We are a start-up that automates 200 mm semiconductor lines, and our first customer still moves its wafers by hand.
We need a driverless vehicle that carries open wafer cassettes between the tools and loads them with its own arm.

1. Build 60 a year. The first units go straight onto the customer's line.
2. Cassettes: SEMI E1, 25 wafers, 5 kg full, 198 mm square at the foot and 200 mm high. They are lifted by two top flanges, 5 mm thick, whose outer edges lie 174 mm apart.
3. Carry at least four cassettes, and lift one at a time.
4. Ports stand 900 mm high on either side, with the cassette's centre up to 400 mm beyond the vehicle's outermost side. Some tip it 5° in any direction. The vehicle parks within 10 mm; the cassette must land within 1 mm.
5. Travelling size at most 650 x 1,250 mm, under 2 m doors. It turns round in 1.5 m aisles and weighs at most 350 kg.
6. Travel at 0.7 m/s or more. Stop for people within 0.5 m, then go on unaided. Wafers stay in their slots even in a hard stop.
7. It must stand firm at full reach.
8. Run 8 hours on a charge, drawing 300 W on average. Our docks are floor plates 18 mm high, for 48 V batteries.
9. ISO class 5 room, air flowing down through the floor. Nothing may shed onto wafers, and static must drain away.
10. Follow magnetic guide tape; hand over by SEMI E84.
11. Hands must interchange on an ISO 9409-1-40-4-M6 flange.
12. Batteries and electronics come out in the aisle with the arm in place.
13. This is a premium product: cleanliness and uptime come before price.
14. We have a general machine, sheet-metal and printing shop. Regular suppliers cast, forge, mould, extrude, stamp, cut gears, coat and build electronics.

---

**What the ports ask of the arm**

The hand hangs from above. From the cassette's foot to the wrist's centre I need 195 mm to the underside of the flange, 180 to the tool face and 100 to the wrist, so 475. At a 900 mm port the wrist is at 1,375. With the shoulder at 1,090 it works 285 above it.

The farthest port lies 295 + 400 = 695 mm from the arm's upright axis, so the shoulder must span √(695² + 285²) = 751 mm. An upper arm of 430 and a forearm of 425 with a 115 offset give 870, which leaves room to lift the cassette and to follow a tipped port.

A four-axis column arm would be simpler, but it holds the hand upright and can't follow a port tipped 5° in any direction. Six axes can.

Four cassettes in a row don't fit: 4 x 228 for the seats, 290 for the arm's foot and 70 for bumpers make 1,272 mm. Two rows of two, with the arm behind them, give a body of 520 x 1,060, or 590 x 1,130 over the bumpers. For travel the upper arm stands upright and the forearm lies level over the cassettes. The tail then ends about 486 behind the middle, inside the body's 530, and the top is at 1,090 + 430 + 115 + 58 = 1,693.

**Torque, axis by axis**

I estimate 11 kg for the upper arm with what it carries, 4 for the elbow, 5 for the forearm, 2 for the wrist and 2 for the hand, plus 5 of cassette.

- J2, stretched level: 9.81 x (11 x 0.25 + 4 x 0.43 + 5 x 0.65 + 9 x 0.87) = 153 N m. The size 32 strain-wave unit is rated at 178 and peaks at 433. Its 750 W motor gives 2.39 x 40/30 x 100 = 319 before losses.
- J3: 9.81 x (5 x 0.22 + 9 x 0.44) = 50 N m, against 87 from a size 25 unit.
- J1: the wafers allow 1.5 m/s², which is 1.7 rad/s² at 0.87 m. With about 10.4 kg m² that takes 18 N m, against 105.
- J4 and J5: a 5° tip and 1.5 m/s² together put about 5.4 N m on the wrist, against 22 each.
- J6 only spins the cassette about its own middle, and has 9 N m.

Planetary gearheads would be cheaper, but I want a way through each joint so that none of the arm's cables moves in the room's air. The hollow units give it at J1 and J4 to J6, and hollow trunnions at J2 and J3. The units' crossed-roller bearings carry the links. J2, J3 and J5 get a second bearing on the far side. The J2 unit's peak puts 433,000 / (2π x 75² x 6) = 2 MPa of shear into the upper arm's 6 mm hub wall.

**Nothing may fall on a wafer**

Face seals close J1 to J5, with sealed bearings on the far side of J2, J3 and J5, and a lip seal closes J6. Belt covers sit on gaskets. A well under the deck shuts the arm's foot, and a blower draws on it through a HEPA filter, so air leaks into the arm and not out.

The hand's rails, racks and pinion run above a closed tray. Its jaws open to 182 mm between their ledges. Closed by 11 each, they reach 7 mm under each flange, and a 30° roof wedges the flange down. A worm gear motor keeps them shut without power. At 1 N m on a 9 mm pinion radius the two jaws share 111 N. A camera in the hand reads the port's marks and corrects the parking error.

Each seat has a pane before the cassette's mouth. It ends 200 mm above the cassette's foot, so the arm lifts 210. Jaws, guides and keys are acetal, ordered in the static-dissipative grade and earthed; the panes are polycarbonate with a dissipative coat.

The hand's last cable is the weak one. Two thin leads lie in a flat spiral that J5 only winds and unwinds. They end in a plug, because they will have to be renewed.

**Driving, and then standing still**

One steered wheel near an end would swing the whole length around. Two driven wheels at the middle turn the body within a circle of 1.22 m, with four castors at the corners.

Braking 310 kg at 1.5 m/s² takes 465 N, or 17 N m per wheel against 25 rated. A spring of 450 N, acting beyond the wheel on a swing arm, loads it by 450 x 270 / 170 = 715 N, and the drive unit's weight brings that to about 770. The tyre then needs a friction of 0.30. The arm allows about 7 mm each way for an uneven floor.

At a port, castors swivelled inward stand only 127 mm from the middle. The drive wheels' springs already bear 2 x 770 N, so the castors resist only (295 x 9.81 − 1,540) x 0.127 = 172 N m, hardly more than the arm's 153. J2's unit peaks at 433, far above that, so a spring-applied caliper locks each swing arm and makes the drive wheels rigid feet, 220 mm out. I estimate 475 N m before a castor lifts, still to be tested. That is only a tenth above the unit's peak, so J2's drive is limited to 220 N m: lifting at 1.5 m/s² takes just 153 + 18 = 171 N m. J1 to J3 move only while both are locked.

From 0.8 m/s, with 0.17 s of delay, it stops in 0.8 x 0.17 + 0.8² / 3 = 0.35 m. The scanners' field is 0.6 m long. The bumpers have tape switches for docking, when the field is muted and the corners are held to 0.1 m/s. The scanners look only ahead and behind, so nothing sees a person beside the vehicle, where the arm swings. Each side needs a scanner too, which stops the arm and the vehicle for him; its field must be switched along the way to leave out the tools and ports alongside, or they would stop the arm as well. Still to be worked out are a field for each stretch of the customer's line and a safe signal that chooses it, since the tape sensors serve only the computer; the safety controller, too, has a socket left for only one more lead. The model below doesn't have the side scanners yet; they must be in it before any unit is released.

Four sealed 12 V, 75 Ah lead blocks hold 3,600 Wh against 8 x 300 = 2,400. They weigh 88 kg, which is welcome low down. Two sprung shoes hang 12 mm above the floor and ride 6 mm up onto the dock's plate; everything else but the wheels clears it by at least 6.

**What sixty a year allows**

The six links are sand-cast in A356 round cores, with at least 1.2° of draft, 2 mm of stock and milled seats. The upper arm milled from solid would start as a block of about 42 kg; die-casting tools wouldn't pay.

The chassis is welded from a 10 mm steel floor plate and 40 x 40 x 3 tube. Panels are 3 mm aluminium sheet, and the deck is 12 mm plate. Arm covers are sintered nylon, filled and painted. The four cowls are ABS from aluminium moulds that open across the corner, so the vent slot slants along that pull. Bumpers are poured foam.

Motors, reducers, belts, bearings, drives, sensors and castors are bought.

**Building it and opening it again**

The chassis is welded, coated and fitted with its wheels, batteries and rack. Then comes the deck. The arm is built on a stand from the base outward, its cables fed through as it grows, and lowered plug first onto two dowels. One enters a hole and the other a slot, so their spacing can't bind. Bumpers go on before the panels, and every panel comes off past them.

Behind an end panel the sensor bracket comes out on two screws, with its scanner 1 mm under the bumper rail. The battery tray then slides out over the skirt with 3 mm to spare. The rack, once unplugged, is lifted 7 mm so that its cable bushes clear the cross rail. Its tallest units then reach 591, under the bumper rail at 593, and it slides out too.

**Against the brief**

- Four cassettes of 5 kg: met.
- Reach and tipped ports: met by geometry. A 5° tip moves the wrist out by 41 and parking by 10, and √(746² + 285²) = 799 is under 870. Landing within 1 mm: to be tested.
- Size: met, 590 x 1,130 and 1,693 high. Turning: met, 1.22 m.
- Mass: estimated at 290 kg, to be weighed.
- Speed: met, 0.8 m/s. Stop: missed for a person at the sides; ahead and behind 0.35 m by calculation, to be tested; the safety controller then lets it go on unaided. Wafers in a hard stop: on the seats the panes stand 5 mm before them, to be tested; in the hand, missed. A stop button lets J1 brake at up to 320 / 10.4 x 0.87 = 27 m/s² against their 1.5, so the hand needs a retainer before the cassette's mouth.
- Standing firm: with the wheels locked, the static load is met (at least 295 x 9.81 x 0.127 = 367 N m, against 153); J2's limited peak of 220 lies below that 367 too, and is to be tested.
- Eight hours: met with new batteries if the draw stays at 300 W, which is to be tested; what they hold at that rate when aged has to be worked out. Dock plate: met.
- Particles and static: to be tested.
- Guide tape: a sensor hangs 28 mm above the floor at each end; following is to be tested. E84: an optical link stands at each side of the deck, since ports lie on both and a single link would miss one side's; the handover is still to be tested. Tool flange: met; its recess is sunk 8 mm, so that a solid spigot of 6.5 goes in before it meets the J6 sleeve's collar, where a recess of 4 would take only 2.5.
- Service in the aisle: to be tested. By the sizes everything comes out, but under a welded rail the sensor bracket has only 1 mm and the rack 2. Welded frames of this size commonly vary by ±3, so scanner and shelf must sit lower, or the rail higher, before release.
- Sixty a year: the processes suit it, but the cowl and bumper moulds will pace the first units.
- Price: not costed. Uptime: not shown; the lives of belts, J5 leads and batteries are still to be calculated.

Some weak spots stay open. J2 has only 14% in hand when stretched level, on estimated masses, so the links must be weighed first. The bumpers protect only at docking speed; above it, a person at the sides depends on the scanners still to be added. The last 4° of J3's fold are allowed only while J4 is within 15° of zero. The turret's gaskets have a land of just 3.7 mm at their lower corners.

design.py (build123d, millimetres) builds the pieces and their assembly, and ends with product, the parts list, where each made piece names the folder of its shop programs. Part 1 of 6:

FILE: design.py
"""Cleanroom cassette vehicle with a six-axis arm."""
import math
from bisect import bisect
from collections import defaultdict, namedtuple
from contextlib import contextmanager
from functools import cache
from itertools import accumulate

from build123d import *


# ---------------------------------------------------------------- threads and fits
PITCH = {2.5: 0.45, 3: 0.5, 4: 0.7, 5: 0.8, 6: 1, 8: 1.25, 12: 1.75, 22: 1.5}
CLEAR = {2.5: 2.9, 3: 3.4, 4: 4.5, 5: 5.5, 6: 6.6, 8: 9, 12: 13.5}
HEAD = {2.5: 4.5, 3: 5.5, 4: 7, 5: 8.5, 6: 10, 8: 13, 12: 18}  # ISO 4762
BUTTON = {3: 5.7, 4: 7.6, 5: 9.5, 6: 10.5}  # ISO 7380
KEY = {2.5: 2, 3: 2.5, 4: 3, 5: 4, 6: 5, 8: 6, 12: 10}
RIVET_NUT = {5: (7, 9.8, 5.5), 6: (9, 11.2, 6.5)}  # hole, length when set, thread
SLIP, SNUG, LEAD = 0.04, 0.02, 0.5  # play of a pilot or a bonded seat, play of a small bearing's bonded seat (G7), lead-in chamfer
STOCK, DRAFT, PRINT = 2, 1.2, 20  # castings: machining stock, draft, length of core prints
PILOT, GASKET, PLATE, COVER = 2, 1, 4, 3  # depth of a centring recess; gasket, thinnest motor plate, cover wall
GASKET_SET = 0.8 * GASKET  # a gasket as its screws leave it
CENTRE = [(0, 0)]


def ring(d, n, start=0):
    """n places on a circle of diameter d."""
    return [(d / 2 * math.cos(math.radians(start + 360 * k / n)), d / 2 * math.sin(math.radians(start + 360 * k / n))) for k in range(n)]


def pair(x, y):
    return [(-x, y), (x, y)]


def four(x, y):
    return pair(x, -y) + pair(x, y)


def shifted(points, x, y):
    return [(u + x, v + y) for u, v in points]


# ---------------------------------------------------------------- bought drive parts
Reducer = namedtuple("Reducer", "name ratio od flange pcd n m body depth out bore shaft out_d out_pcd out_n out_m in_d in_pcd in_m low grams")
UNIT_32 = Reducer("hollow unit 32, high-torque series, 100 to 1, 178 N m", 100, 147, 11, 132, 12, 5, 115, 32.5, 25, 36, 44, 97, 72, 12, 5, 54, 45, 4, 39.5, (3400, 560, 400))
UNIT_25 = Reducer("hollow unit 25, high-torque series, 100 to 1, 87 N m", 100, 115, 9, 102, 12, 4, 90, 27.5, 21, 29, 35, 76, 57, 12, 4, 42, 35.5, 3, 33.5, (1428, 420, 200))
UNIT_17 = Reducer("hollow unit 17, 80 to 1, 22 N m", 80, 84, 7, 74, 12, 3, 64, 28.5, 20, 19, 24, 54, 40, 12, 3, 32, 25.5, 3, 35.5, (680, 200, 120))
UNIT_FLAT = Reducer("short hollow unit 17, 80 to 1, 22 N m", 80, 84, 6, 74, 12, 3, 62, 1, 33, 14, 18, 46, 30, 8, 3, 27, 20.5, 3, 5, (470, 200, 30))
UNIT_14 = Reducer("hollow unit 14, high-torque series, 100 to 1, 10 N m", 100, 74, 7, 64, 8, 3, 54, 26, 19, 14, 18, 45, 34, 8, 3, 27, 20.5, 3, 32.5, (483, 142, 74))
FaceSeal = namedtuple("FaceSeal", "name size cord mean wide deep")  # an X-ring, and its groove in the link that a reducer turns
FACE_SEALS = {UNIT_32: FaceSeal("Seal 115", "AS568-155", 2.62, 106, 3, 1.8), UNIT_25: FaceSeal("Seal 90", "AS568-152", 2.62, 86.5, 3, 1.8),
              UNIT_17: FaceSeal("Seal 64", "AS568-035", 1.78, 60, 2, 1.05), UNIT_FLAT: FaceSeal("Seal 62", "AS568-033", 1.78, 54, 2, 1.05)}
SEAL_GAP = 0.5  # from that link to the end of the reducer's housing, which squeezes the ring by an eighth
Motor = namedtuple("Motor", "watts torque side long pcd m ear pilot shaft reach key key_top grams")
MOTOR_750 = Motor(750, 2.39, 80, 160, 90, 5, 8, 70, 19, 35, 6, 12, 3100)
MOTOR_400 = Motor(400, 1.27, 60, 125, 70, 4, 6, 50, 14, 30, 5, 9, 1700)
MOTOR_100 = Motor(100, 0.32, 40, 98, 46, 3, 5, 30, 8, 25, 3, 5.2, 660)
MOTOR_50 = Motor(50, 0.16, 40, 80, 46, 3, 5, 30, 8, 25, 3, 5.2, 520)
Tooth = namedtuple("Tooth", "pitch belt wide land deep back set_m set_long sink")
HTD_5, HTD_3 = Tooth(5, 15, 20, 0.57, 2.1, 1.2, 4, 8, 7), Tooth(3, 9, 12, 0.38, 1.2, 0.8, 3, 4, 5)
Belt = namedtuple("Belt", "tooth driven driver teeth")
BELT_1, BELT_2 = Belt(HTD_5, 40, 30, 75), Belt(HTD_5, 40, 30, 90)  # the second serves J2 and J3
BELT_4, BELT_5, BELT_6 = Belt(HTD_3, 40, 24, 56), Belt(HTD_3, 40, 24, 125), Belt(HTD_3, 24, 24, 150)
Bearing = namedtuple("Bearing", "bore od wide grams")
BEARING_2, BEARING_3, BEARING_5, BEARING_688 = Bearing(100, 125, 13, 310), Bearing(80, 100, 10, 150), Bearing(50, 65, 7, 52), Bearing(8, 16, 5, 4)
BEVEL_TEETH, BEVEL_FACE, BEVEL_BACK, BEVEL_HUB, BEVEL_SCREW = 30, 5, 28, 22, 24  # mitre gears, module 1


def centres(belt):
    """Distance between the pulleys that a belt's length gives."""
    r1, r2 = (n * belt.tooth.pitch / math.tau for n in (belt.driven, belt.driver))
    c = belt.teeth * belt.tooth.pitch / 2
    for _ in range(30):
        a = math.asin((r1 - r2) / c)
        c = (belt.teeth * belt.tooth.pitch - math.pi * (r1 + r2) - 2 * a * (r1 - r2)) / (2 * math.cos(a))
    return c


# ---------------------------------------------------------------- the arm's axes and pose
DECK_Z, J1_Y, J2_Z = 810, 270, 1090
UPPER_ARM, OFFSET, FOREARM, FLANGE = 430, 115, 425, 100
SWING, LEAN, RISE, TWIST = -29, 27, 13, -6  # J1; upper arm back from upright; forearm above level; J6

J3_RANGE = [-96, 70]  # from the pose as drawn; just beyond each end the elbow meets a buffer, 2 degrees before its tail or the unrolled forearm would strike the upper arm
# Rolled, the forearm turns a cover toward the hub: the controller lets J3 past 66 only while J4 is within 15 degrees of 0.

# arm base: z = 0 on the deck
BASE_D, BASE_H, BASE_WALL, BASE_SEAT = 290, 82, 7, 61
BASE_BOLTS = four(92, 92)  # M12 from under the deck
BASE_DOWELS, BASE_DOWEL, DOWEL_DEEP = pair(130, 0), (8, 20), 12  # they locate the arm on the deck
DOWEL_SLOT = (10, BASE_DOWEL[0] + SLIP)  # the right dowel stands in a slot along the line of the two, and only clocks the arm
J1_MOTOR = (0, centres(BELT_1))
J1_EARS = four(42, 17)
BASE_EARTH, BASE_EARTH_Z = (64, J1_MOTOR[1]), 8  # a boss for the earth lead, and the height of its milled end
STOP_R, STOP_PIN, STOP_OUT, STOP_DEEP, J1_RANGE = 88, (10, 20), 8, 7, 165  # stop pin in its groove, which ends 3 degrees further

# turret: origin on J2
TURRET_R, TURRET_X, TURRET_LOW, TURRET_GAP, TURRET_RIM = 90, 105, -196, 61, 8
TURRET_FLOOR, BRIDGE_Z, BRIDGE_WALL, BRIDGE_HOLE = -182, -86, 5, 90
TURRET_CORNER = 12  # the pockets' lower corners, which leave a land for the covers' gaskets
SPOT_D, SPOT_Z, J1_WASHER = 14, TURRET_FLOOR - 2, (5.3, 10, 1)  # spot faces and washers under the screws to the J1 output
BRIDGE_PLATE, BUFFERS, BUFFER_D, BUFFER_H = (114, 172, 2), [(0, -70), (0, 70)], 16, 7  # the upper arm meets a buffer 3 degrees past one end of its range, and 11 past the other
J2_SEAT = 70
J2_MOTOR = (38, -math.sqrt(centres(BELT_2) ** 2 - 38 ** 2))
J2_EARS = [(-52, -32), (-52, 32), (28, 54)]
SHOULDER_COVER_R, SHOULDER_COVER_H, SHOULDER_COVER_EDGE = 86, 46, 24
SHOULDER_SCREWS = pair(78, -45) + pair(52, -187)

# upper arm: origin on J2, z along the link
HUB_R, HUB_X, HUB_WALL, BAND_R, BAND_X = 78, 58, 12, 81, 14
HUB_PORT, HUB_PORT_AT = 20, Rot(60, 0, 0) * Pos(0, 0, BAND_R)  # a plugged hole at the top of the band, to look at the harness
BEAM_X, BEAM_ROOT, BEAM_TOP, BEAM_EDGE, LINK_WALL = 56, (-64, 42), (-47, 48), 14, 6
FORK_X, FORK_GAP, FORK_R, FORK_LOW_R, FORK_SLOT = 83, 42.5, 66, 57, 360
J3_SEAT = 50
J3_MOTOR = (0, UPPER_ARM - centres(BELT_2))
J3_EARS = four(39, 14)
ELBOW_COVER_R, ELBOW_COVER_H, ELBOW_COVER_TAPER, ELBOW_COVER_EDGE = (54, 62), 38, 16, 12
ELBOW_SCREWS = pair(50, 365) + [(0, 246)]
J3_BUFFERS = [(0, -48), (0, 48)]  # on the fork's floor

# elbow: origin on J3, the forearm toward -y
NECK_R, NECK_X, NECK_WALL = 46, 40, 9
ELBOW_FRONT, ELBOW_BACK = -70, 2
J3_LUGS, J3_LUG_X = ([(0, 30), (40, 0), (68.5, 36), (68.5, 46), (0, 46)], [(-40, -4), (-67, 33), (-67, 68), (-40, 68)]), 12  # they meet the two buffers
J4_SEAT = -61
J4_MOTOR = (0, OFFSET - centres(BELT_4))
J4_EARS = pair(34, 1)
TAIL_SCREWS = pair(33, OFFSET + 36) + pair(47, OFFSET - 12)
# rows: place along the link, bottom, top, left, right, fullness
BARREL_ROWS = [(-75, -54, 54, -54, 54, 2), (-35, -58, 56, -56, 56, 2.15), (7, -62, 57, -57, 57, 2.3)]
TAIL_ROWS = [(2, -62, 57, -57, 57, 2.3), (50, -61.5, 57, -56, 56, 2.5), (108, -60, 52, -51, 51, 2.7), (165, -42, 45, -43, 43, 2.7),
             (190, -29, 40, -36, 36, 2.6), (204, -18, 34, -28, 28, 2.5), (212, -7, 25, -17, 17, 2.3), (215, 4, 15, -5.5, 5.5, 2)]

# forearm: origin at the wrist's centre, the elbow toward +y
FORE_END, FORE_X, FORE_GAP, FORE_SLOT, FORE_WALL = FOREARM + ELBOW_FRONT - 2, 52, 43.5, 96, 9
FORE_ROWS = [(-58, -58, 58, -55.5, 55.5, 8), (10, -58, 58, -55.5, 55.5, 8), (130, -56, 56, -55.5, 55.5, 7), (235, -55, 55, -55.5, 55.5, 5.5), (295, -54, 54, -55, 55, 3.4), (335, -53, 53, -53.5, 53.5, 2.2), (FORE_END + 2 * STOCK, -53, 53, -53, 53, 2)]
FORE_ROOM = [(FORE_SLOT + 6, -50, 50, -44, 44, 6), (235, -49, 49, -44, 44, 5), (295, -47, 47, -44, 44, 3.2), (FORE_END - FORE_WALL - STOCK, -45, 45, -44, 44, 2)]
FORE_WINDOW, FORE_PORT = (114, 250, 44), 48  # motor window; the way to the J4 screws, for the driver and for the drill that spots their face
J5_MOTOR, J6_MOTOR, WRIST_EARS = (centres(BELT_5), 0), (centres(BELT_6), 0), [(0, -28), (0, 28)]
FORE_COVER = [(0, 52, 35, 252), (14, 51, 34, 234), (24.5, 48, 31, 208), (31, 42, 24, 187), (34, 33, 14, 172)]  # height, radii, length
FORE_SCREWS = [(-47.5, 0), (42, -42), (42, 42), (280, 0)]
DUCT_X, DUCT_Y, DUCT_WIDE, DUCT_WALL, DUCT_SCREWS = (78, 84), (84, 165), 10, 1.2, [(55, 0), (88, 0)]  # takes the hand's cable over the J5 belt
PAN_X, PAN_R, PAN_END, PAN_HOLE = (76, 82.2), 37, 124, 18  # the duct widens to a pan round J5, for the service loop
LOOP_LEAD, LOOP_R, LOOP_TURNS = 2.4, (20, 27.5), 3  # two thin leads, 400 long, wound like a clock's spring: J5's far end opens them out to a radius of 33
LOOP_PLUG, LOOP_PLUG_Y, LEAD_GRIP, LEAD_GRIP_X = (7, 18, 6.4), 107, 6, 62  # their plug in the duct, and their grip in the J5 sleeve

# wrist: origin on J5
WRIST_R, WRIST_X, WRIST_LOW, WRIST_WALL, WRIST_EDGE = 55, 42, -71, 9, 10
J5_OUTPUT, J5_WALL = 25, 6
NOSE_D, NOSE_LOW, TOOL_D, TOOL_T = 84, -99, 50, 10
TOOL_SEAL, SEAL_SEAT, SEAL_LEAD = (TOOL_D, 72, 8), 8.3, (0.7, 1.5)  # DIN 3760 A 50 x 72 x 8; depth of its H8 seat; the flange's lead-in for its lip
TOOL_SCREWS, TOOL_DOWEL, TOOL_RECESS, RECESS_DEEP = ring(40, 4, 22.5), ring(40, 1, 67.5), 25, 8  # ISO 9409-1-40-4-M6; a solid spigot of 6.5 clears the J6 sleeve's collar
Trunnion = namedtuple("Trunnion", "bearing spigot long bore pcd m")  # the support side of J2, J3 and J5
TRUNNION_2, TRUNNION_3, TRUNNION_5 = Trunnion(BEARING_2, 82, 18, 70, 91, 4), Trunnion(BEARING_3, 66, 14, 56, 73, 3), Trunnion(BEARING_5, 37, 10, 13, 43.5, 3)
TRUNNION_LIP, TRUNNION_NOSE = 2, 13
SHAFT_ENDS, SHAFT_COLLAR, SHAFT_FLAT = (15, 73), (54, 61, 10.5), 3.5  # J6 cross shaft, from the wrist's centre
STUB_D, STUB_BORE, STUB_FLANGE, STUB_LONG, STUB_FLAT = 14, 10, 3.5, 23.5, 6.6
SLEEVES = {1: (33, 28, 95, 12), 4: (17, 14, 74, 6), 5: (12, 9, 55, 6), 6: (9, 7, 78, 4.5)}  # cable sleeves: outside, bore, length, seat
SLEEVE_MOUTH = 0.4  # the chamfer in their free ends

# hand: origin on the tool face
HAND_HEAD = (92, 70, 18)
HAND_ARCH = [(48, -18), (107, -70), (107, -150)]
HAND_Y, HAND_DECK_Z, HAND_DECK, BELLY_X, BELLY_Z, BELLY_WALL = 41, -108, (168, 72, 5), 88, -139, 2.5
HAND_SLOT, HAND_SLOT_Z = (5, 14), -138  # in both ends of the cover
HAND_POSTS, ARCH_SCREWS, BELLY_SCREWS, BELLY_SEAT = [(38, 4), (0, 27), (-36, 25), (36, -25)], [(36, 25), (-36, -25)], pair(48, 0), 6
CAMERA, CAMERA_Y, CAMERA_SCREWS, LENS_D = (56, 23, 42), -28.5, [(2, -21), (22, -21)], 32
RAIL_Y, RAIL_HOLES, RAIL_ENDS, RAIL_H, CARRIAGE_X, STROKE = 26, (14, 34, 54, 74), (5, 83), 10, 50, 12
CARRIAGE_HOLES, CARRIAGE_THREAD, CARRIAGE_SPACER = shifted(four(8, 7.5), CARRIAGE_X, RAIL_Y), 3, 1.5
PINION_TEETH, RACK_ENDS, RACK_Y, RACK_H, RACK_HOLES = 18, (-11, 34), (8, 16), 7, [(22, 12), (29, 12)]  # module 1
PINION_TURN = 140  # its set screw lies between two teeth that never meet a rack
SLIDE_Z, SLIDE_T, SLIDE_BAR, JAW_Y = HAND_DECK_Z - HAND_DECK[2] - RAIL_H, 8, (68, 84), 46
SLIDE_PIN, SLIDE_PIN_AT, SLIDE_WINDOW, SLIDE_TAB = (5, 24), (56, -18), 8, (45, 12)  # a pin in a window of each slide ends its stroke both ways; the tab's end and half width
FINGER = [(68, -105), (84, -105), (86, -130), (114, -157), (114, -172), (98, -172), (68, -135)]
FINGER_T, FINGER_TOP, FINGER_LOW = 6, [(76, -127)], [(109, -159.5), (109, -167.5)]
FINGER_DOWEL, DOWELS_TOP, DOWELS_LOW = (2, 12), [(71, -127), (81, -127)], [(103, -156), (103, -169)]  # they locate finger and jaw
JAW_X, JAW_Z, LEDGE_X, LEDGE_Z, LIP_Z = (100, 116), (-185, -153), 91, -180, -165
LIFTING_X, LIFTING_Y, LIFTING_T = (72, 78, 87), 37, 5  # a cassette's lifting flange: both faces of its stem, its edge; half its length; its thickness
GRIP, CHEEK_Y, LEDGE_SLOT, WEDGE = 11, LIFTING_Y + 1, 4, 30  # stroke at which the jaw's groove is tight on that flange; the groove's end, slot and slope
WEDGE_Z = LEDGE_Z + LIFTING_T - (JAW_X[0] - GRIP - LIFTING_X[2]) * math.tan(math.radians(WEDGE))
GRIP_SENSOR, GRIP_SENSOR_SCREWS = (6, 60, 8), [(0, -24), (0, 24)]
SIGHT, SIGHT_D = (95.5, 0), 5  # the sensor looks down through lip and ledge: it finds a flange at 10, and nothing in an empty jaw
JAW_TAG, SOLDER_TAG = (105, 14), (6, 10.5, 0.5)  # for the jaw's drain lead: across, reach, thickness
GRIP_SENSOR_Z = LIP_Z + GRIP_SENSOR[0] / 2
GRIP_BOX, GRIP_BOX_X, GRIP_CAN, GRIP_SHAFT = (46, 32, 25), -8.5, (24.4, 31), (6, 14, 2.5)  # worm gear motor; shaft: diameter, length, flat
GRIP_MOTOR_SCREWS, GRIP_BUSH, HAND_MODULE_AT = shifted(four(16.5, 9), GRIP_BOX_X, 0), 10, (64, -3)
ENCODER, ENCODER_MAGNET, ENCODER_SCREWS = (26, 26, 6), (6, 2.5), GRIP_MOTOR_SCREWS[1::2]  # on the gearbox's back, over the pinion's shaft

# ---------------------------------------------------------------- the vehicle
WIDTH, LENGTH, CORNER, SKIN, SHEET = 520, 1060, 45, 3, 4  # SHEET: sheet that is tapped M4
SKIRT_Z, PANEL_Z, BELT_Z, COWL_Z = (30, 180), (181, 592), (593, 650), 651
SEAM_Y, TOP_EDGE, RIM = 290, 12, 28
LOW_BUMPER, HIGH_BUMPER = (35, 25, 105), (30, 594, 648)  # stand-out, bottom, top
VALANCE, VALANCE_PROUD = [(0, 513), (95, 513), (131, 550), (300, 550), (300, 593), (180, 593), (140, 607), (0, 607)], 19
BUMPER_NOTCH = [(0, 580), (180, 580), (180, 594), (140, 608), (0, 608)]
TAPE, TAPE_END, TAPE_Z = (2, 14), -5, [sum(bumper[1:]) / 2 for bumper in (LOW_BUMPER, HIGH_BUMPER)]  # a switch in each bumper, from side to side
TAPE_SKIN, TAPE_RIB = 5, (3, 4)  # the foam before it, and the rib that presses it
BACKING = [bumper[0] - TAPE_SKIN - TAPE_RIB[0] - TAPE[0] for bumper in (LOW_BUMPER, HIGH_BUMPER)]  # soft strips behind it, which give 17 and 14 once it has closed
VENT, VENT_Z, VENT_PITCH = (6, 45), 697, 170  # five upright slots in each side
SKIRT_SCREW = (140, 158)
SKIRT_EARTH = (-320, SKIRT_SCREW[1])  # a screw in each skirt takes an earth lead while the vehicle is serviced
EYE, EYE_Z, SLOT, SLOTS = (85, 46), 564, (31, 145), pair(118, 399)
GRILLE_Z, GRILLE_PITCH, GRILLE_ROWS, GRILLE_HOLE = 496, 11, 7, 4.5
DOOR, DOOR_PROUD, DOOR_OPENING, DOOR_LOCK = (294, 142), 5, (280, 786), (129, 755)
KNUCKLE, LEAF, REBATE, REBATE_DEEP, DOOR_SWING = DOOR_PROUD, (9.5, 0.8, 120), 12, 1.8, 180  # the door's hinge: leaf's width, thickness and length
HINGE_AT = (-DOOR[0] / 2 - KNUCKLE / 2 - 0.2, -LENGTH / 2 - KNUCKLE / 2, COWL_Z + 10 + LEAF[2] / 2)
REBATE_ENDS = [(HINGE_AT[0] + LEAF[0] + 1 - REBATE / 2, HINGE_AT[2] + z) for z in (-LEAF[2] / 2, LEAF[2] / 2)]
LOCK_LONG, LOCK_SQUARE, CAM_T = 10.2, 4.5, 2
DISPLAY, DISPLAY_AT = (170, 48), (-50, 746)
COWL_PULL = 2  # the cowls leave their mould across the corner, so many degrees above level
LAMP_Z, LENS_T, LAMP = 708, 4.5, [(-61, 22), (-55, -3), (-45, -21), (32, -21), (32, 22)]  # a corner lamp, seen from that side
STOP_AT, STOP_WAY, PANEL_HOLE = (234, -504, 794), (1, -1, math.sqrt(2)), 22.3  # IEC 60947-5-1 panel hole
SEATS, SEAT, GUIDE, GUIDE_H, GUIDE_WALL = pair(122, -360) + pair(122, -85), (232, 228, 44), 54, (8, 20), 12
CASSETTE_FOOT, CASSETTE_H, GUIDE_SCREWS, SEAT_POSTS = 198, 200, [(-18, -31), (-31, -18)], [(0, -70), (0, 70)]
GUARD_T, GUARD_Z, FRONT_GUARD, SIDE_GUARD = 6, 6, (132, 246), (228, 220)  # a front guard shuts each cassette's mouth, 5 from the wafers' edges
STRIP = (25, 4)  # clamps a guard along its foot
FRONT_STRIP_SCREWS, SIDE_STRIP_SCREWS = pair(48, STRIP[0] / 2), pair(30, STRIP[0] / 2) + pair(90, STRIP[0] / 2)
GUARD_OFF, SPACER_LONG = 8, 210  # a bar keeps each side guard 9 from a cassette, beyond the 4 that its guides lead in
SEAT_KEY, SEAT_KEY_AT = (20, 16), (0, 24)  # beside a cassette's H-bar: turned any other way, the cassette stands on it and its sensor stays dark
# chassis and what it carries
FLOOR_Z, FLOOR_T, TUBE, TUBE_WALL, DECK_T = 128, 10, 40, 3, 12
FLOOR_TOP, POST_X, RAIL_Z, SHELF_Z = FLOOR_Z + FLOOR_T, WIDTH / 2 - SKIN - TUBE / 2, DECK_Z - DECK_T - TUBE / 2, 450
SIDE_RAIL, CROSS_RAILS, CROSS_HOLES = 900, (-SEAM_Y, 100, 430), (-180, -60, 60, 180)
PANEL_SCREWS, COWL_SCREWS, SCREW_OFF, RAIL_SCREW_Y = (215, 390, 565), (680, 735), 10, 425
CASTORS, CASTOR_HOLES, CASTOR_TRAIL, CASTOR_D = four(165, 425), four(40, 30), 38, 100
WHEEL_D, WHEEL_W, WHEEL_X, GEARHEAD_X, GEARHEAD_LONG, AXLE = 150, 40, 220, 184, 54, (16, 48)
PIVOT_Y, PIVOT_Z, PIVOT_D, PIVOT_BUSH, SPRING_Y, SWING_T, SWING_END, WHEEL_TRAVEL = 170, 45, 12, 14, -100, 12, (40, 14), 2.5
SWING_RELIEF, FORK_SCREWS, PIVOT_AT = (-44, 120), pair(24, 0), (PIVOT_Y, PIVOT_Z - WHEEL_D / 2)
SPRING, SPRING_FITTED, SPRING_GUIDE = (4.5, 40, 7, 100), 66, 28  # wire, outside, coils, free length: 450 N as fitted, which puts 770 N on a wheel; it follows 7 mm up and down
SWING_TOP = FLOOR_Z - SPRING_FITTED - WHEEL_D / 2  # the spring's seat on the arm, from the wheel's axis
WHEEL_BOX = (190, 176, 300)  # inner wall, top, length
BLADE = [(-68, -13), (-68, -31), (-128, -37), (-178, -30), (-178, 20), (-142, 20), (-128, -13)]  # on each swing arm, from the wheel's axis; a caliper locks it while the vehicle stands
BLADE_T, BLADE_SCREWS, BLADE_PLAY = 4, [(-118, -20), (-78, -20)], 0.3
CALIPER_AT, CALIPER_SLOT, CALIPER_PAD = (GEARHEAD_X + SWING_T - SWING_END[0] - BLADE_T / 2, -160), (10, 54), 22
JACK_Z = 24  # a jacking point under each post
RIB, RIB_Z = (30, 4), 640  # behind the bumper rail
BATTERY, BATTERY_AT, TERMINALS, STRAP_SCREWS = (169, 260, 211), (84.5, 320), pair(55, -105), pair(189, -25)
TERMINAL, TERMINAL_FUSE = (16, 6), (26, 28)
RUNNER, RUNNER_X, RUNNER_Y, RUNNER_SCREWS = (20, 45), STRAP_SCREWS[1][0], (-520, -190), (-220, -300)  # on them a battery tray slides out over the skirt
TRAY_Z = FLOOR_TOP + RUNNER[1]
STRAP_PAD, STRAP_GAP = (150, 40, 6), 4  # foam pads, squeezed by a third, line the strap
BRACKET_Y, BRACKET_SCREWS, PANEL_Y, ISOLATOR_Y, PANEL_FIXINGS = -489, pair(RUNNER_X, -472), -515, -495, pair(100, -481)
RUNNER_HOLES = [(0, STRAP_SCREWS[0][1] - BATTERY_AT[1]), (0, BRACKET_SCREWS[0][1])]
TAPE_SENSOR, CHARGER_AT, FAN_AT, FAN_SCREWS = pair(45, -495), (0, 190), (0, 0), four(52.5, 52.5)
SHOE, SHOES = (30, 64, 21), pair(30, 0)  # sprung, 12 above the floor: the dock's plate is 18 high, so all else clears it by 6 and it lifts them by 6
CONTROLS, KEYPADS = [(-115, 685), (-78, 685), (78, 685)], {"Keypad": ((110, 32), (0, 685)), "Number keypad": ((70, 66), (97, 748))}
RESETS, ANTENNA_AT, ANTENNA_STUD = pair(195, 55), (-180, 475), 20  # on the deck; the reset buttons are reached from the sides, outside the sensors' fields
DECK_EARTH, FLOOR_EARTH, RING_TERMINAL = (-170, 10), (-100, 165), (8.5, 0.8, 4, (7, 11.8))  # ring's diameter and thickness, barrel's diameter and ends
SHELF, SHELF_WAYS, BOARD, BOARD_AT, BOARD_HOLES = (420, 620), [(-45, -120), (-45, 100), (125, 108)], (140, 100, 1.6), (125, 30), four(64, 44)
PLUGS = [(x, y) for y in (-36, 36) for x in range(-49, 50, 14)][:15]  # on the board: ten inputs, five outputs
BOARD_SUPPLY, BOARD_BUS = (-62, -12), (-62, 12)
Case = namedtuple("Case", "long wide high columns rows", defaults=(0, 0))  # a bought box with a screw foot at each end and sockets on top
CASE_FOOT, SOCKET = 3, (11, 12, 6)
DRIVE, COMPUTER, CONVERTER, CONTACTOR = Case(110, 34, 130, 7, 2), Case(130, 180, 80, 9, 2), Case(60, 120, 40, 3, 2), Case(46, 60, 70, 3, 1)
FUSE, SMALL_FUSE, RELAY, RADIO = Case(40, 70, 35, 2, 1), Case(30, 20, 25, 2, 1), Case(100, 68, 110, 7, 4), Case(80, 60, 25, 2, 1)
LINK, CHARGER, SCANNER, BEAM_SENSOR, SPEAKER = Case(50, 50, 20), Case(120, 70, 95), Case(100, 56, 34), Case(155, 38, 34), Case(66, 66, 30)
FUSE_BLOCK, BATTERY_SOCKET, ARM_SOCKET, HAND_MODULE = Case(96, 40, 30, 4, 2), Case(46, 36, 24, 2, 1), Case(84, 84, 40), Case(40, 40, 24, 3, 3)
BOOSTER, STANDBY, RELEASE, CALIPER = Case(96, 200, 90, 2, 3), Case(96, 120, 70, 3, 1), Case(60, 50, 25), Case(64, 56, 68)
PLUS_BLOCK, MINUS_BAR, DRIVE_FUSES, EARTH_BAR = Case(24, 48, 30, 1, 3), Case(96, 24, 30, 6, 1), Case(24, 100, 45, 1, 4), Case(80, 30, 20, 5, 2)
DRIVE_PLACES, HARNESS_AT = [(-135, -210 + 50 * k) for k in range(8)], (40, 225)
RACK = {"Servo drive": (DRIVE, DRIVE_PLACES[:2]), "Arm drive": (DRIVE, DRIVE_PLACES[2:]), "Vehicle computer": (COMPUTER, [(122, -170)]), "DC converter": (CONVERTER, [(0, -205)]),
        "Contactor": (CONTACTOR, [(5, -60), (5, 30), (140, 240)]), "Main fuse": (FUSE, [(20, 135)]), "Control fuse": (SMALL_FUSE, [(15, -118)]), "Fuse block": (FUSE_BLOCK, [(125, -50)]),
        "Safety relay": (RELAY, [(-135, 220)]), "Radio": (RADIO, [(135, 165)]), "Battery socket": (BATTERY_SOCKET, [(0, -287), (0, 287)]), "Arm socket": (ARM_SOCKET, [HARNESS_AT]),
        "Plus block": (PLUS_BLOCK, [(-43, 235), (-43, 165)]), "Minus bar": (MINUS_BAR, [(-125, -250)]), "Drive fuses": (DRIVE_FUSES, [(-43, -15)]),
        "Charge fuse": (SMALL_FUSE, [(120, 288)]), "Earth bar": (EARTH_BAR, [(-100, 283)])}
BAY = {"Step-up converter": (BOOSTER, [(-127, 45)]), "Brake release unit": (STANDBY, [(127, 20)])}  # on the floor, between the batteries
BATTERY_PLUG, ARM_PLUG, ARM_LEADS = (44, 20, 45), (44, 85, 15), ring(66, 10)  # the second: diameter, length, depth in its socket
WELL_X, WELL_Y, WELL_Z, WELL_SCREWS, HARNESS_WAY = 76, (195, 408), 655, shifted(four(83, 45), 0, J1_Y), 50  # shuts the arm's foot under the deck, so that the blower draws on the arm
FILTER, BLOWER, BLOWER_Z, AIR_WAY = (130, 130, 30), (120, 120, 32), 726, 116
FILTER_GASKET, FILTER_GAP, FILTER_POSTS, FILTER_POST, INSERT = 3, 2, pair(73, 0), 14, (5, 8)  # the blower's plate stops on two posts, with the gasket squeezed by a third
FILTER_COLLAR, FILTER_PLAY = 16, 0.3  # half of the cartridge stands out of its collar, to be gripped
BLOWER_PLATE, BLOWER_INLET, BLOWER_EAR, POST_LONG = (164, 130), 80, 6.5, FILTER_GAP + FILTER[2]
FIXTURE_DOWELS, FIXTURE_SCREW = pair(60, 60), [(0, 60)]  # for the stand that holds the tool flange while the six encoder zeros are set
LINKS, RELEASE_AT, SPEAKER_Z, REAR_KEY, BATTERY_SWITCH = pair(175, 380), (-190, J1_Y), 470, (70, 716), (-70, 716)
DECK_WAY, WHEEL_WAY, CHARGE_WAY, END_WAY = 60, (100, -120), (95, 165), (0, -502)  # holes for cables
FLOOR_WAYS, LEAD_WAYS = pair(*WHEEL_WAY) + [CHARGE_WAY, END_WAY, (0, -END_WAY[1])], SEATS + shifted(LINKS, 0, -36) + [RELEASE_AT]
WAY, LEAD_WAY, BUSH_LONG = 30, 12, 10  # cable holes in floor and shelf, and in the deck; length of the bushes that line them
TAPE_WAY = 8  # for a bumper switch's lead; its bush ends flush with the steel


def feet(case):
    return pair(case.long / 2 + 6, 0)


def feet_across(case, at):
    """The same for a unit that is turned a quarter, and stands at a place."""
    return shifted([(v, u) for u, v in feet(case)], *at)


def socket_places(case):
    return [(case.long * ((i + 0.5) / case.columns - 0.5), case.wide * ((j + 0.5) / case.rows - 0.5)) for j in range(case.rows) for i in range(case.columns)]


def unit_screws(units):
    return [p for case, spots in units.values() for spot in spots for p in shifted(feet(case), *spot)]


def turned(points):
    """The places at one end of the vehicle, and the same at the other."""
    return points + [(-x, -y) for x, y in points]


# ================================================================ features
def at_x(x):
    """A sketch plane across x, drawn in y and z."""
    return Plane.YZ.offset(x)


def at_y(y):
    """A sketch plane across y, drawn in x and z; it looks toward -y."""
    return Plane.XZ.offset(-y)


def at_z(z):
    return Plane.XY.offset(z)


def pads(plane, d, height, at=CENTRE, mode=Mode.ADD):
    """Round bosses on a plane; a negative height goes against its normal."""
    with Locations(*[plane.location * Pos(u, v, height / 2) for u, v in at]):
        Cylinder(d / 2, abs(height), mode=mode)


def holes(plane, d, depth, at=CENTRE):
    pads(plane, d, depth, at, Mode.SUBTRACT)


def tapped(plane, m, depth, at=CENTRE):
    """Blind threads, drilled three pitches deeper."""
    holes(plane, m, depth, at)
    holes(plane, m - PITCH[m], depth + math.copysign(3 * PITCH[m], depth), at)


def reamed(plane, d, depth, at=CENTRE):
    """Blind holes for dowels, drilled a little deeper."""
    holes(plane, d, depth, at)
    holes(plane, d - 0.2, depth + math.copysign(0.6, depth), at)


def seat(plane, d, depth, at=(0, 0)):
    """A bore that locates something, with its lead-in."""
    holes(plane, d, depth, [at])
    radii = (d / 2 + LEAD, d / 2) if depth > 0 else (d / 2, d / 2 + LEAD)
    with Locations(plane.location * Pos(*at, math.copysign(LEAD / 2, depth))):
        Cone(*radii, LEAD, mode=Mode.SUBTRACT)


def block(x, y, z, mode=Mode.ADD):
    """A box between two values of x, of y and of z; one number stands for both sides of the middle."""
    spans = [v if isinstance(v, tuple) else (-v, v) for v in (x, y, z)]
    with Locations(tuple((a + b) / 2 for a, b in spans)):
        Box(*(abs(b - a) for a, b in spans), mode=mode)


def raise_on(plane, sketch, height, mode=Mode.ADD, taper=0):
    """Extrudes a flat sketch from a plane."""
    extrude(plane.location * sketch, amount=abs(height), dir=plane.z_dir * math.copysign(1, height), taper=taper, mode=mode)


def outline(points, radius=0):
    """A polygon with rounded corners."""
    area = sum(a[0] * b[1] - b[0] * a[1] for a, b in zip(points, points[1:] + points[:1]))
    with BuildSketch() as sketch:
        Polygon(*(points if area > 0 else points[::-1]), align=None)
        if radius:
            fillet(sketch.vertices(), radius)
    return sketch.sketch


def mirrored(points):
    """A half outline that starts and ends on the middle, made whole."""
    return points[1:-1] + [(-x, y) for x, y in points[-2:0:-1]]


def oblong(wide, high, radius, at=(0, 0)):
    return outline(shifted([(-wide / 2, -high / 2), (wide / 2, -high / 2), (wide / 2, high / 2), (-wide / 2, high / 2)], *at), radius)


def egg(r1, r2, long, at=(0, 0), turn=0):
    """Two circles, long apart, and their common tangents."""
    a = math.asin((r1 - r2) / long)
    p, q = (r1 * math.sin(a), r1 * math.cos(a)), (long + r2 * math.sin(a), r2 * math.cos(a))
    with BuildSketch() as sketch:
        with BuildLine():
            ThreePointArc(p, (-r1, 0), (p[0], -p[1]))
            Line((p[0], -p[1]), (q[0], -q[1]))
            ThreePointArc((q[0], -q[1]), (long + r2, 0), q)
            Line(q, p)
        make_face()
    return Pos(*at) * Rot(0, 0, turn) * sketch.sketch


def arch(r, low, corner):
    """A round top over straight sides that run down to low."""
    with BuildSketch() as sketch:
        with BuildLine():
            Polyline((-r, 0), (-r, low), (r, low), (r, 0))
            ThreePointArc((r, 0), (0, r), (-r, 0))
        make_face()
        fillet(sketch.vertices().group_by(Axis.Y)[0], corner)
    return sketch.sketch


def disc(r, at=(0, 0)):
    with BuildSketch() as sketch:
        with Locations(at):
            Circle(r)
    return sketch.sketch


def annulus(mean, wide, at=(0, 0)):
    with BuildSketch() as sketch:
        with Locations(at):
            Circle((mean + wide) / 2)
            Circle((mean - wide) / 2, mode=Mode.SUBTRACT)
    return sketch.sketch


def upright_slots(size, at):
    with BuildSketch() as sketch:
        with Locations(*at):
            SlotOverall(size[1], size[0], rotation=90)
    return sketch.sketch


def crowned(sketch, height, taper, edge):
    """A tapered rise from z = 0 with a rounded top edge."""
    with BuildPart() as part:
        extrude(sketch, amount=height, dir=(0, 0, 1), taper=taper)
        if edge:
            fillet(part.faces().sort_by(Axis.Z)[-1].edges(), edge)
    return part.part


def drafted(sketch, half, edge=0):
    """A side view, drawn out to both sides of the parting x = 0 with draft."""
    with BuildPart() as part:
        add(Plane.YZ.location * crowned(sketch, half, DRAFT, edge))
        mirror(about=Plane.YZ)
    return part.part


def lathe(points):
    """A round piece about z from its half section (radius, z)."""
    with BuildPart() as part:
        revolve(Plane.XZ.location * outline(points), Axis.Z)
    return part.part


def folded(points, t=SKIN):
    """The section of a bent sheet along its mid-line, with an inside radius of one thickness."""
    ways = [(Vector(b) - Vector(a)).normalized() for a, b in zip(points, points[1:])]
    across = [Vector(-w.Y, w.X) * t / 2 for w in ways]
    steps = [across[0], *(a + b for a, b in zip(across, across[1:])), across[-1]]
    left, right = ([Vector(p) + s * side for p, s in zip(points, steps)] for side in (1, -1))
    with BuildSketch() as sketch:
        add(outline([(p.X, p.Y) for p in right + left[::-1]]))
        for k in range(1, len(points) - 1):
            corners = (left[k], right[k]) if ways[k - 1].cross(ways[k]).Z > 0 else (right[k], left[k])
            for corner, radius in zip(corners, (t, 2 * t)):
                fillet(sketch.vertices().sort_by_distance(corner)[0], radius)
    return sketch.sketch


# ---------------------------------------------------------------- flowing bodies, lofted through rows
def section(x, y0, y1, z0, z1, n, slope):
    """The outline across X at x. n: 2 an ellipse, 6 nearly square. Both halves lean in from z = 0 by slope, the draft."""
    y, half, edges = (y0 + y1) / 2, (y1 - y0) / 2, []
    for high in (z1, z0):
        lean = min(slope * abs(high), 0.6 * half)
        turns = [k * math.pi / 400 for k in range(401)]
        rise = [abs(math.sin(t)) ** (2 / n) if 0 < k < 400 else 0 for k, t in enumerate(turns)]
        fine = [Vector(x, y + (half - lean * r) * math.copysign(abs(math.cos(t)) ** (2 / n), math.cos(t)), high * r) for t, r in zip(turns, rise)]
        run = [0, *accumulate((b - a).length for a, b in zip(fine, fine[1:]))]
        spots = [(bisect(run, s := run[-1] * k / 12) - 1, s) for k in range(1, 12)]
        points = [fine[0], *(fine[i] + (fine[i + 1] - fine[i]) * ((s - run[i]) / (run[i + 1] - run[i])) for i, s in spots), fine[-1]]
        ways = [Vector(0, -lean, way * high).normalized() * (run[-1] / 12) for way in (1, -1)]
        edges.append(Edge.make_spline(points, ways, parameters=list(range(13)), scale=False))
    return Wire(edges)


def rounded(row, depth):
    """Rows that close an end over depth, as a barrel about Z."""
    x, y0, y1, z0, z1, n = row
    y, out = (y0 + y1) / 2, []
    for f in (0.12, 0.2, 0.3, 0.4, 0.5, 0.6, 0.7, 0.8, 0.87, 0.93, 0.97, 0.99, 1):
        fz = 1 - (1 - f) ** 6 * 0.8
        out.append((x + depth * (1 - math.sqrt(1 - f * f)), y + (y0 - y) * f, y + (y1 - y) * f, z0 * fz, z1 * fz, n))
    return out


def even(rows, count):
    """Rows at even steps, on curves that pass through the given ones and never overshoot them."""
    steps = [math.hypot(b[0] - a[0], max(abs(v - u) for u, v in zip(a[1:5], b[1:5]))) for a, b in zip(rows, rows[1:])]
    rates = [[(v - u) / h for u, v in zip(a, b)] for a, b, h in zip(rows, rows[1:], steps)]
    slopes = [rates[0], *([2 * p * q / (p + q) if p * q > 0 else 0 for p, q in zip(a, b)] for a, b in zip(rates, rates[1:])), rates[-1]]
    out = []
    for i in range(count):
        s, k = i * sum(steps) / (count - 1), 0
        while k < len(steps) - 1 and s > steps[k]:
            s, k = s - steps[k], k + 1
        t, h = s / steps[k], steps[k]
        out.append([(1 + 2 * t) * (1 - t) ** 2 * a + t * (1 - t) ** 2 * h * p + t * t * (3 - 2 * t) * b + t * t * (t - 1) * h * q for a, b, p, q in zip(rows[k], rows[k + 1], slopes[k], slopes[k + 1])])
    return out


def flowing(rows, z=0, count=9, barrel=0, draft=1.5):
    """A smooth solid along y at height z, lofted through count sections; it may start as a barrel about x."""
    rows = even(rounded(rows[0], barrel) + rows[1:] if barrel else rows, count)
    near = [(rows[max(k - 1, 0)], rows[min(k + 1, len(rows) - 1)]) for k in range(len(rows))]
    steep = [min(math.hypot(1, max(abs(b[1] - a[1]), abs(b[2] - a[2])) / (b[0] - a[0])), 4) for a, b in near]
    plane = Plane((0, 0, z), x_dir=(0, 1, 0), z_dir=(1, 0, 0))
    return Solid.make_loft([plane * section(*row, math.tan(math.radians(draft)) * s) for row, s in zip(rows, steep)])


# ================================================================ arm castings: skin with stock, cored rooms, then machining
def reducer_wall(unit, plane, wall, pocket, at=(0, 0)):
    """Where a reducer's flange is screwed on, from the side that the plane looks to."""
    holes(plane, unit.od + 2, pocket, [at])
    seat(plane, unit.body, -wall - 1, at)
    holes(plane, unit.m, -wall - 1, shifted(ring(unit.pcd, unit.n), *at))


def output_face(unit, plane, wall, bore, at=(0, 0)):
    """Where a link is centred on a reducer's output and screwed to it from inside, with its seal's groove."""
    seal = FACE_SEALS[unit]
    seat(plane, unit.out_d, -PILOT, at)
    raise_on(plane, annulus(seal.mean, seal.wide, at), -seal.deep, Mode.SUBTRACT)
    holes(plane, bore, -wall - 1, [at])
    holes(plane, CLEAR[unit.out_m], -wall - 1, shifted(ring(unit.out_pcd, unit.out_n), *at))


def trunnion_face(trunnion, x, wall):
    """The opening on a link's left side, and the threads of the trunnion that closes it."""
    seat(at_x(-x), trunnion.spigot, wall + 1)
    holes(at_x(-x), trunnion.m, wall + 1, ring(trunnion.pcd, 6, 90))


def bearing_wall(bearing, x, gap, at=(0, 0)):
    """The support bearing's seat in a left cheek; the ring finds its own place in it and is bonded there."""
    seat(at_x(-x), bearing.od + SLIP, bearing.wide + LEAD, at)
    holes(at_x(-x), bearing.od - 4, x - gap + 1, [at])


@cache
def base_skin():
    return Pos(0, 0, -STOCK) * crowned(disc(BASE_D / 2), BASE_H + 2 * STOCK, 2.5, 8)


@cache
def base_rooms():
    with BuildPart() as rooms:
        add(Pos(0, 0, -STOCK - 1) * crowned(disc(BASE_D / 2 - BASE_WALL), BASE_H - BASE_WALL + STOCK + 1, 2.5, 5))
        well = BASE_SEAT - 12
        add(lathe([(0, well), (STOP_R - 1, well), (STOP_R + 15, BASE_H), (0, BASE_H)]), mode=Mode.SUBTRACT)
        for d, at in ((26, BASE_BOLTS), (18, BASE_DOWELS), (13, shifted(J1_EARS, *J1_MOTOR) + [BASE_EARTH])):  # bosses for the bolts, the dowels, the motor plate and the earth lead
            pads(at_z(-PRINT), d, BASE_H + PRINT, at, Mode.SUBTRACT)
        pads(at_z(0), UNIT_32.body - 2 * STOCK, BASE_H)
        pads(at_z(BASE_SEAT + STOCK), UNIT_32.od - STOCK, BASE_H - BASE_SEAT + PRINT)
    return rooms.part


def make_arm_base():
    sweep_of_pin = 2 * (J1_RANGE + 3)
    with BuildPart() as base:
        add(base_skin())
        add(base_rooms(), mode=Mode.SUBTRACT)
        block(BASE_D, BASE_D, (0, BASE_H), Mode.INTERSECT)
        holes(at_z(BASE_SEAT), UNIT_32.od + 2, BASE_H)
        seat(at_z(BASE_SEAT), UNIT_32.body, -20)
        holes(at_z(BASE_SEAT), UNIT_32.m, -20, ring(UNIT_32.pcd, UNIT_32.n))
        with BuildSketch(at_z(BASE_H)):  # the stop pin's groove
            with BuildLine(mode=Mode.PRIVATE) as arc:
                CenterArc((0, 0), STOP_R, -sweep_of_pin / 2, sweep_of_pin)
            SlotArc(arc.edge(), STOP_PIN[0] + 2)
        extrude(amount=-STOP_DEEP, mode=Mode.SUBTRACT)
        tapped(at_z(0), 12, 22, BASE_BOLTS)
        reamed(at_z(0), BASE_DOWEL[0], DOWEL_DEEP, BASE_DOWELS[:1])
        with BuildSketch(at_z(0)):
            with Locations(BASE_DOWELS[1]):
                SlotOverall(*DOWEL_SLOT)
        extrude(amount=DOWEL_DEEP, mode=Mode.SUBTRACT)
        tapped(at_z(0), 5, 11, shifted(J1_EARS, *J1_MOTOR))
        holes(at_z(0), 16, BASE_EARTH_Z, [BASE_EARTH])
        tapped(at_z(BASE_EARTH_Z), 4, 9, [BASE_EARTH])
    return base.part


@cache
def turret_skin():
    return drafted(arch(TURRET_R, TURRET_LOW - 2 * STOCK - 1, 6), TURRET_X + STOCK, 3)

@cache
def turret_rooms():
    side, web, roof = TURRET_R - TURRET_RIM, J2_SEAT + STOCK, BRIDGE_Z - BRIDGE_WALL
    out = TURRET_X + STOCK + PRINT
    with BuildPart() as rooms:
        for way in (1, -1):  # the pockets under the covers
            raise_on(at_x(way * web), arch(side - 1, TURRET_FLOOR, TURRET_CORNER), way * (out - web))
        pads(at_x(-out), 13, 2 * out, SHOULDER_SCREWS[:2], Mode.SUBTRACT)
        pads(at_x(0), 13, out, shifted(J2_EARS, *J2_MOTOR), Mode.SUBTRACT)
        pads(at_x(0), BEARING_2.od + 14, -HUB_X - TRUNNION_2.long - STOCK, mode=Mode.SUBTRACT)
        raise_on(at_y(TURRET_R + PRINT), oblong(2 * TURRET_GAP, 200, 3, (0, BRIDGE_Z + 100)), 2 * (TURRET_R + PRINT))  # between the cheeks
        raise_on(at_x(-TURRET_GAP), oblong(2 * side, roof - TURRET_FLOOR, 4, (0, (roof + TURRET_FLOOR) / 2)), 2 * TURRET_GAP)
        raise_on(at_x(-web), oblong(86, roof + 1 - TURRET_FLOOR, 4, (J2_MOTOR[0], (roof + 1 + TURRET_FLOOR) / 2)), 2 * web)  # for the motor
        raise_on(at_x(-web), oblong(80, roof - TURRET_FLOOR, 4, (-22, (roof + TURRET_FLOOR) / 2)), web)  # for the cables
        pads(at_z(roof), BRIDGE_HOLE, BRIDGE_WALL)
        pads(at_x(0), UNIT_32.body - 2 * STOCK, out)
        pads(at_x(0), BEARING_2.od - 4 - 2 * STOCK, -out)
    return rooms.part


def make_turret():
    left = HUB_X + TRUNNION_2.long
    with BuildPart() as turret:
        add(turret_skin())
        add(turret_rooms(), mode=Mode.SUBTRACT)
        block(TURRET_X, 2 * TURRET_R, (TURRET_LOW, 2 * TURRET_R), Mode.INTERSECT)
        reducer_wall(UNIT_32, at_x(J2_SEAT), J2_SEAT - TURRET_GAP, TURRET_X)
        holes(at_x(-left), BEARING_2.od + 16, -TURRET_X)
        bearing_wall(BEARING_2, left, TURRET_GAP)
        output_face(UNIT_32, Plane((0, 0, TURRET_LOW), x_dir=(1, 0, 0), z_dir=(0, 0, -1)), TURRET_FLOOR - TURRET_LOW, SLEEVES[1][0])
        holes(at_z(SPOT_Z), SPOT_D, TURRET_FLOOR - SPOT_Z, ring(UNIT_32.out_pcd, UNIT_32.out_n))
        holes(at_z(TURRET_LOW), STOP_PIN[0], TURRET_FLOOR - TURRET_LOW, [(STOP_R, 0)])
        tapped(at_x(TURRET_X), 5, -10, shifted(J2_EARS, *J2_MOTOR))
        for way in (1, -1):
            tapped(at_x(way * TURRET_X), 4, -way * 10, SHOULDER_SCREWS)
        holes(at_z(BRIDGE_Z), 4, -BRIDGE_WALL, BUFFERS)
    return turret.part


def fork_outline(less=0):
    return egg(FORK_LOW_R - less, FORK_R - less, UPPER_ARM - J3_MOTOR[1], J3_MOTOR, 90)


def beam_outline(less=0):
    return outline([(BEAM_ROOT[0] + less, 0), (BEAM_ROOT[1] - less, 0), (BEAM_TOP[1] - less, J3_MOTOR[1]), (BEAM_TOP[0] + less, J3_MOTOR[1])])


def beam(less=0):
    with BuildPart() as part:
        add(drafted(beam_outline(less), BEAM_X - less))
        sides = part.faces().sort_by(Axis.X)
        fillet([e for face in (sides[0], sides[-1]) for e in face.edges() if e.length > UPPER_ARM / 2], BEAM_EDGE - less)
    return part.part


@cache
def upper_arm_skin():
    with BuildPart() as skin:
        add(drafted(disc(HUB_R), HUB_X + STOCK, 5))
        add(drafted(disc(BAND_R), BAND_X, 2))
        add(beam())
        add(drafted(fork_outline(), FORK_X + STOCK, 2.5))
    return skin.part


@cache
def upper_arm_rooms():
    web, out, inner = J3_SEAT + STOCK, FORK_X + STOCK + PRINT, HUB_X - HUB_WALL
    with BuildPart() as rooms:
        raise_on(at_x(-out), fork_outline(LINK_WALL + 1), 2 * out)
        block(web, 100, (FORK_SLOT - LINK_WALL, 600), Mode.SUBTRACT)
        pads(at_x(-out), 13, 2 * out, ELBOW_SCREWS[:2], Mode.SUBTRACT)
        for way in (1, -1):
            pads(at_x(way * inner), 13, way * out, ELBOW_SCREWS[2:], Mode.SUBTRACT)
        for way in (1, -1):  # ledges for the motor plate
            block((web, out), (way * 33, way * 60), (J3_MOTOR[1] - 20, J3_MOTOR[1] + 20), Mode.SUBTRACT)
        pads(at_x(0), BEARING_3.od + 10, -NECK_X - TRUNNION_3.long - STOCK, [(0, UPPER_ARM)], Mode.SUBTRACT)
        raise_on(at_y(FORK_R + PRINT), oblong(2 * FORK_GAP, 160, 3, (0, FORK_SLOT + 80)), 2 * (FORK_R + PRINT))  # the fork's slot
        pads(at_x(0), UNIT_25.body - 2 * STOCK, out, [(0, UPPER_ARM)])
        pads(at_x(0), BEARING_3.od - 4 - 2 * STOCK, -out, [(0, UPPER_ARM)])
        add(beam(LINK_WALL) & Pos(0, 0, UPPER_ARM / 2 + 50) * Box(200, 200, UPPER_ARM, mode=Mode.PRIVATE))
        add(drafted(disc(HUB_R - LINK_WALL), inner, 4))
        add(drafted(disc(BAND_R - LINK_WALL), BAND_X - LINK_WALL, 2))  # the band is hollow, so that the hub's wall is even
        pads(at_x(0), TRUNNION_2.spigot - 2 * STOCK, -HUB_X - STOCK - PRINT)
    return rooms.part


def make_upper_arm():
    left, elbow, inner = NECK_X + TRUNNION_3.long, (0, UPPER_ARM), HUB_X - HUB_WALL
    with BuildPart() as arm:
        add(upper_arm_skin())
        add(upper_arm_rooms(), mode=Mode.SUBTRACT)
        block(FORK_X, 200, 600, Mode.INTERSECT)
        for way in (1, -1):
            holes(at_x(way * HUB_X), 2 * BAND_R, way * 10)
            tapped(at_x(way * FORK_X), 4, -way * 10, ELBOW_SCREWS)
        output_face(UNIT_32, at_x(HUB_X), HUB_WALL, 20)
        holes(at_x(inner + 1), HEAD[5] + 1, -3, ring(UNIT_32.out_pcd, UNIT_32.out_n))
        trunnion_face(TRUNNION_2, HUB_X, HUB_WALL)
        reducer_wall(UNIT_25, at_x(J3_SEAT), J3_SEAT - FORK_GAP, FORK_X, elbow)
        holes(at_x(-left), BEARING_3.od + 12, -FORK_X, [elbow])
        bearing_wall(BEARING_3, left, FORK_GAP, elbow)
        tapped(at_x(FORK_X), 4, -10, shifted(J3_EARS, *J3_MOTOR))
        holes(at_z(FORK_SLOT), 4, -LINK_WALL, J3_BUFFERS)
        holes(Plane(HUB_PORT_AT), HUB_PORT, -HUB_WALL)
    return arm.part


@cache
def elbow_skin():
    with BuildSketch() as neck:
        add(disc(NECK_R))
        add(outline([(-NECK_R + 2, -13), (0, 0), (ELBOW_BACK + STOCK - 1, OFFSET - 20), (ELBOW_FRONT + 6, OFFSET - 20), (ELBOW_FRONT + 6, OFFSET - 50)]))
    with BuildPart() as skin:
        add(drafted(neck.sketch, NECK_X - 1))
        add(drafted(disc(NECK_R + 1.5), NECK_X + STOCK))
        add([drafted(outline(lug, 3), J3_LUG_X) for lug in J3_LUGS])
        add(flowing(BARREL_ROWS, OFFSET) & drafted(oblong(ELBOW_BACK - ELBOW_FRONT + 3.3 * STOCK, 200, 0, ((ELBOW_FRONT + ELBOW_BACK) / 2, OFFSET)), 60))
    return skin.part


@cache
def elbow_rooms():
    inner = NECK_X - NECK_WALL
    with BuildPart() as rooms:
        pads(at_x(-inner), 2 * NECK_R - 12, 2 * inner)
        pads(at_x(0), TRUNNION_3.spigot - 2 * STOCK, -NECK_X - STOCK - PRINT)
        raise_on(at_x(-inner + 1), outline([(-34, 10), (-6, 10), (-6, OFFSET - 20), (-54, OFFSET - 20), (-54, OFFSET - 50)], 4), 2 * inner - 2)  # cable way
        pads(at_y(J4_SEAT + STOCK), UNIT_17.od - STOCK, J4_SEAT - ELBOW_BACK - PRINT, [(0, OFFSET)])
        pads(at_y(0), UNIT_17.body - 2 * STOCK, PRINT - ELBOW_FRONT, [(0, OFFSET)])
        pads(at_y(-30), 34, -32 - PRINT, [J4_MOTOR])
    return rooms.part


def make_elbow():
    inner = NECK_X - NECK_WALL
    with BuildPart() as elbow:
        add(elbow_skin())
        add(elbow_rooms(), mode=Mode.SUBTRACT)
        block(100, (ELBOW_FRONT - 10, ELBOW_FRONT), (0, 200), Mode.SUBTRACT)
        block(100, (ELBOW_BACK, 20), (NECK_R + 3, 200), Mode.SUBTRACT)
        for way in (1, -1):
            holes(at_x(way * NECK_X), 2 * NECK_R + 8, way * 5)
        output_face(UNIT_25, at_x(NECK_X), NECK_WALL, 20)
        holes(at_x(inner + 1), HEAD[4] + 0.5, -2, ring(UNIT_25.out_pcd, UNIT_25.out_n))
        trunnion_face(TRUNNION_3, NECK_X, NECK_WALL)
        reducer_wall(UNIT_17, Plane((0, J4_SEAT, OFFSET), x_dir=(1, 0, 0), z_dir=(0, 1, 0)), J4_SEAT - ELBOW_FRONT, 80)
        tapped(at_y(ELBOW_BACK), 3, 8, TAIL_SCREWS + shifted(J4_EARS, *J4_MOTOR))
    return elbow.part


@cache
def forearm_skin():
    return flowing(FORE_ROWS, count=34, barrel=FORE_ROWS[0][2]) & drafted(oblong(2 * (FORE_END + 1.65 * STOCK), 200, 0), 60)
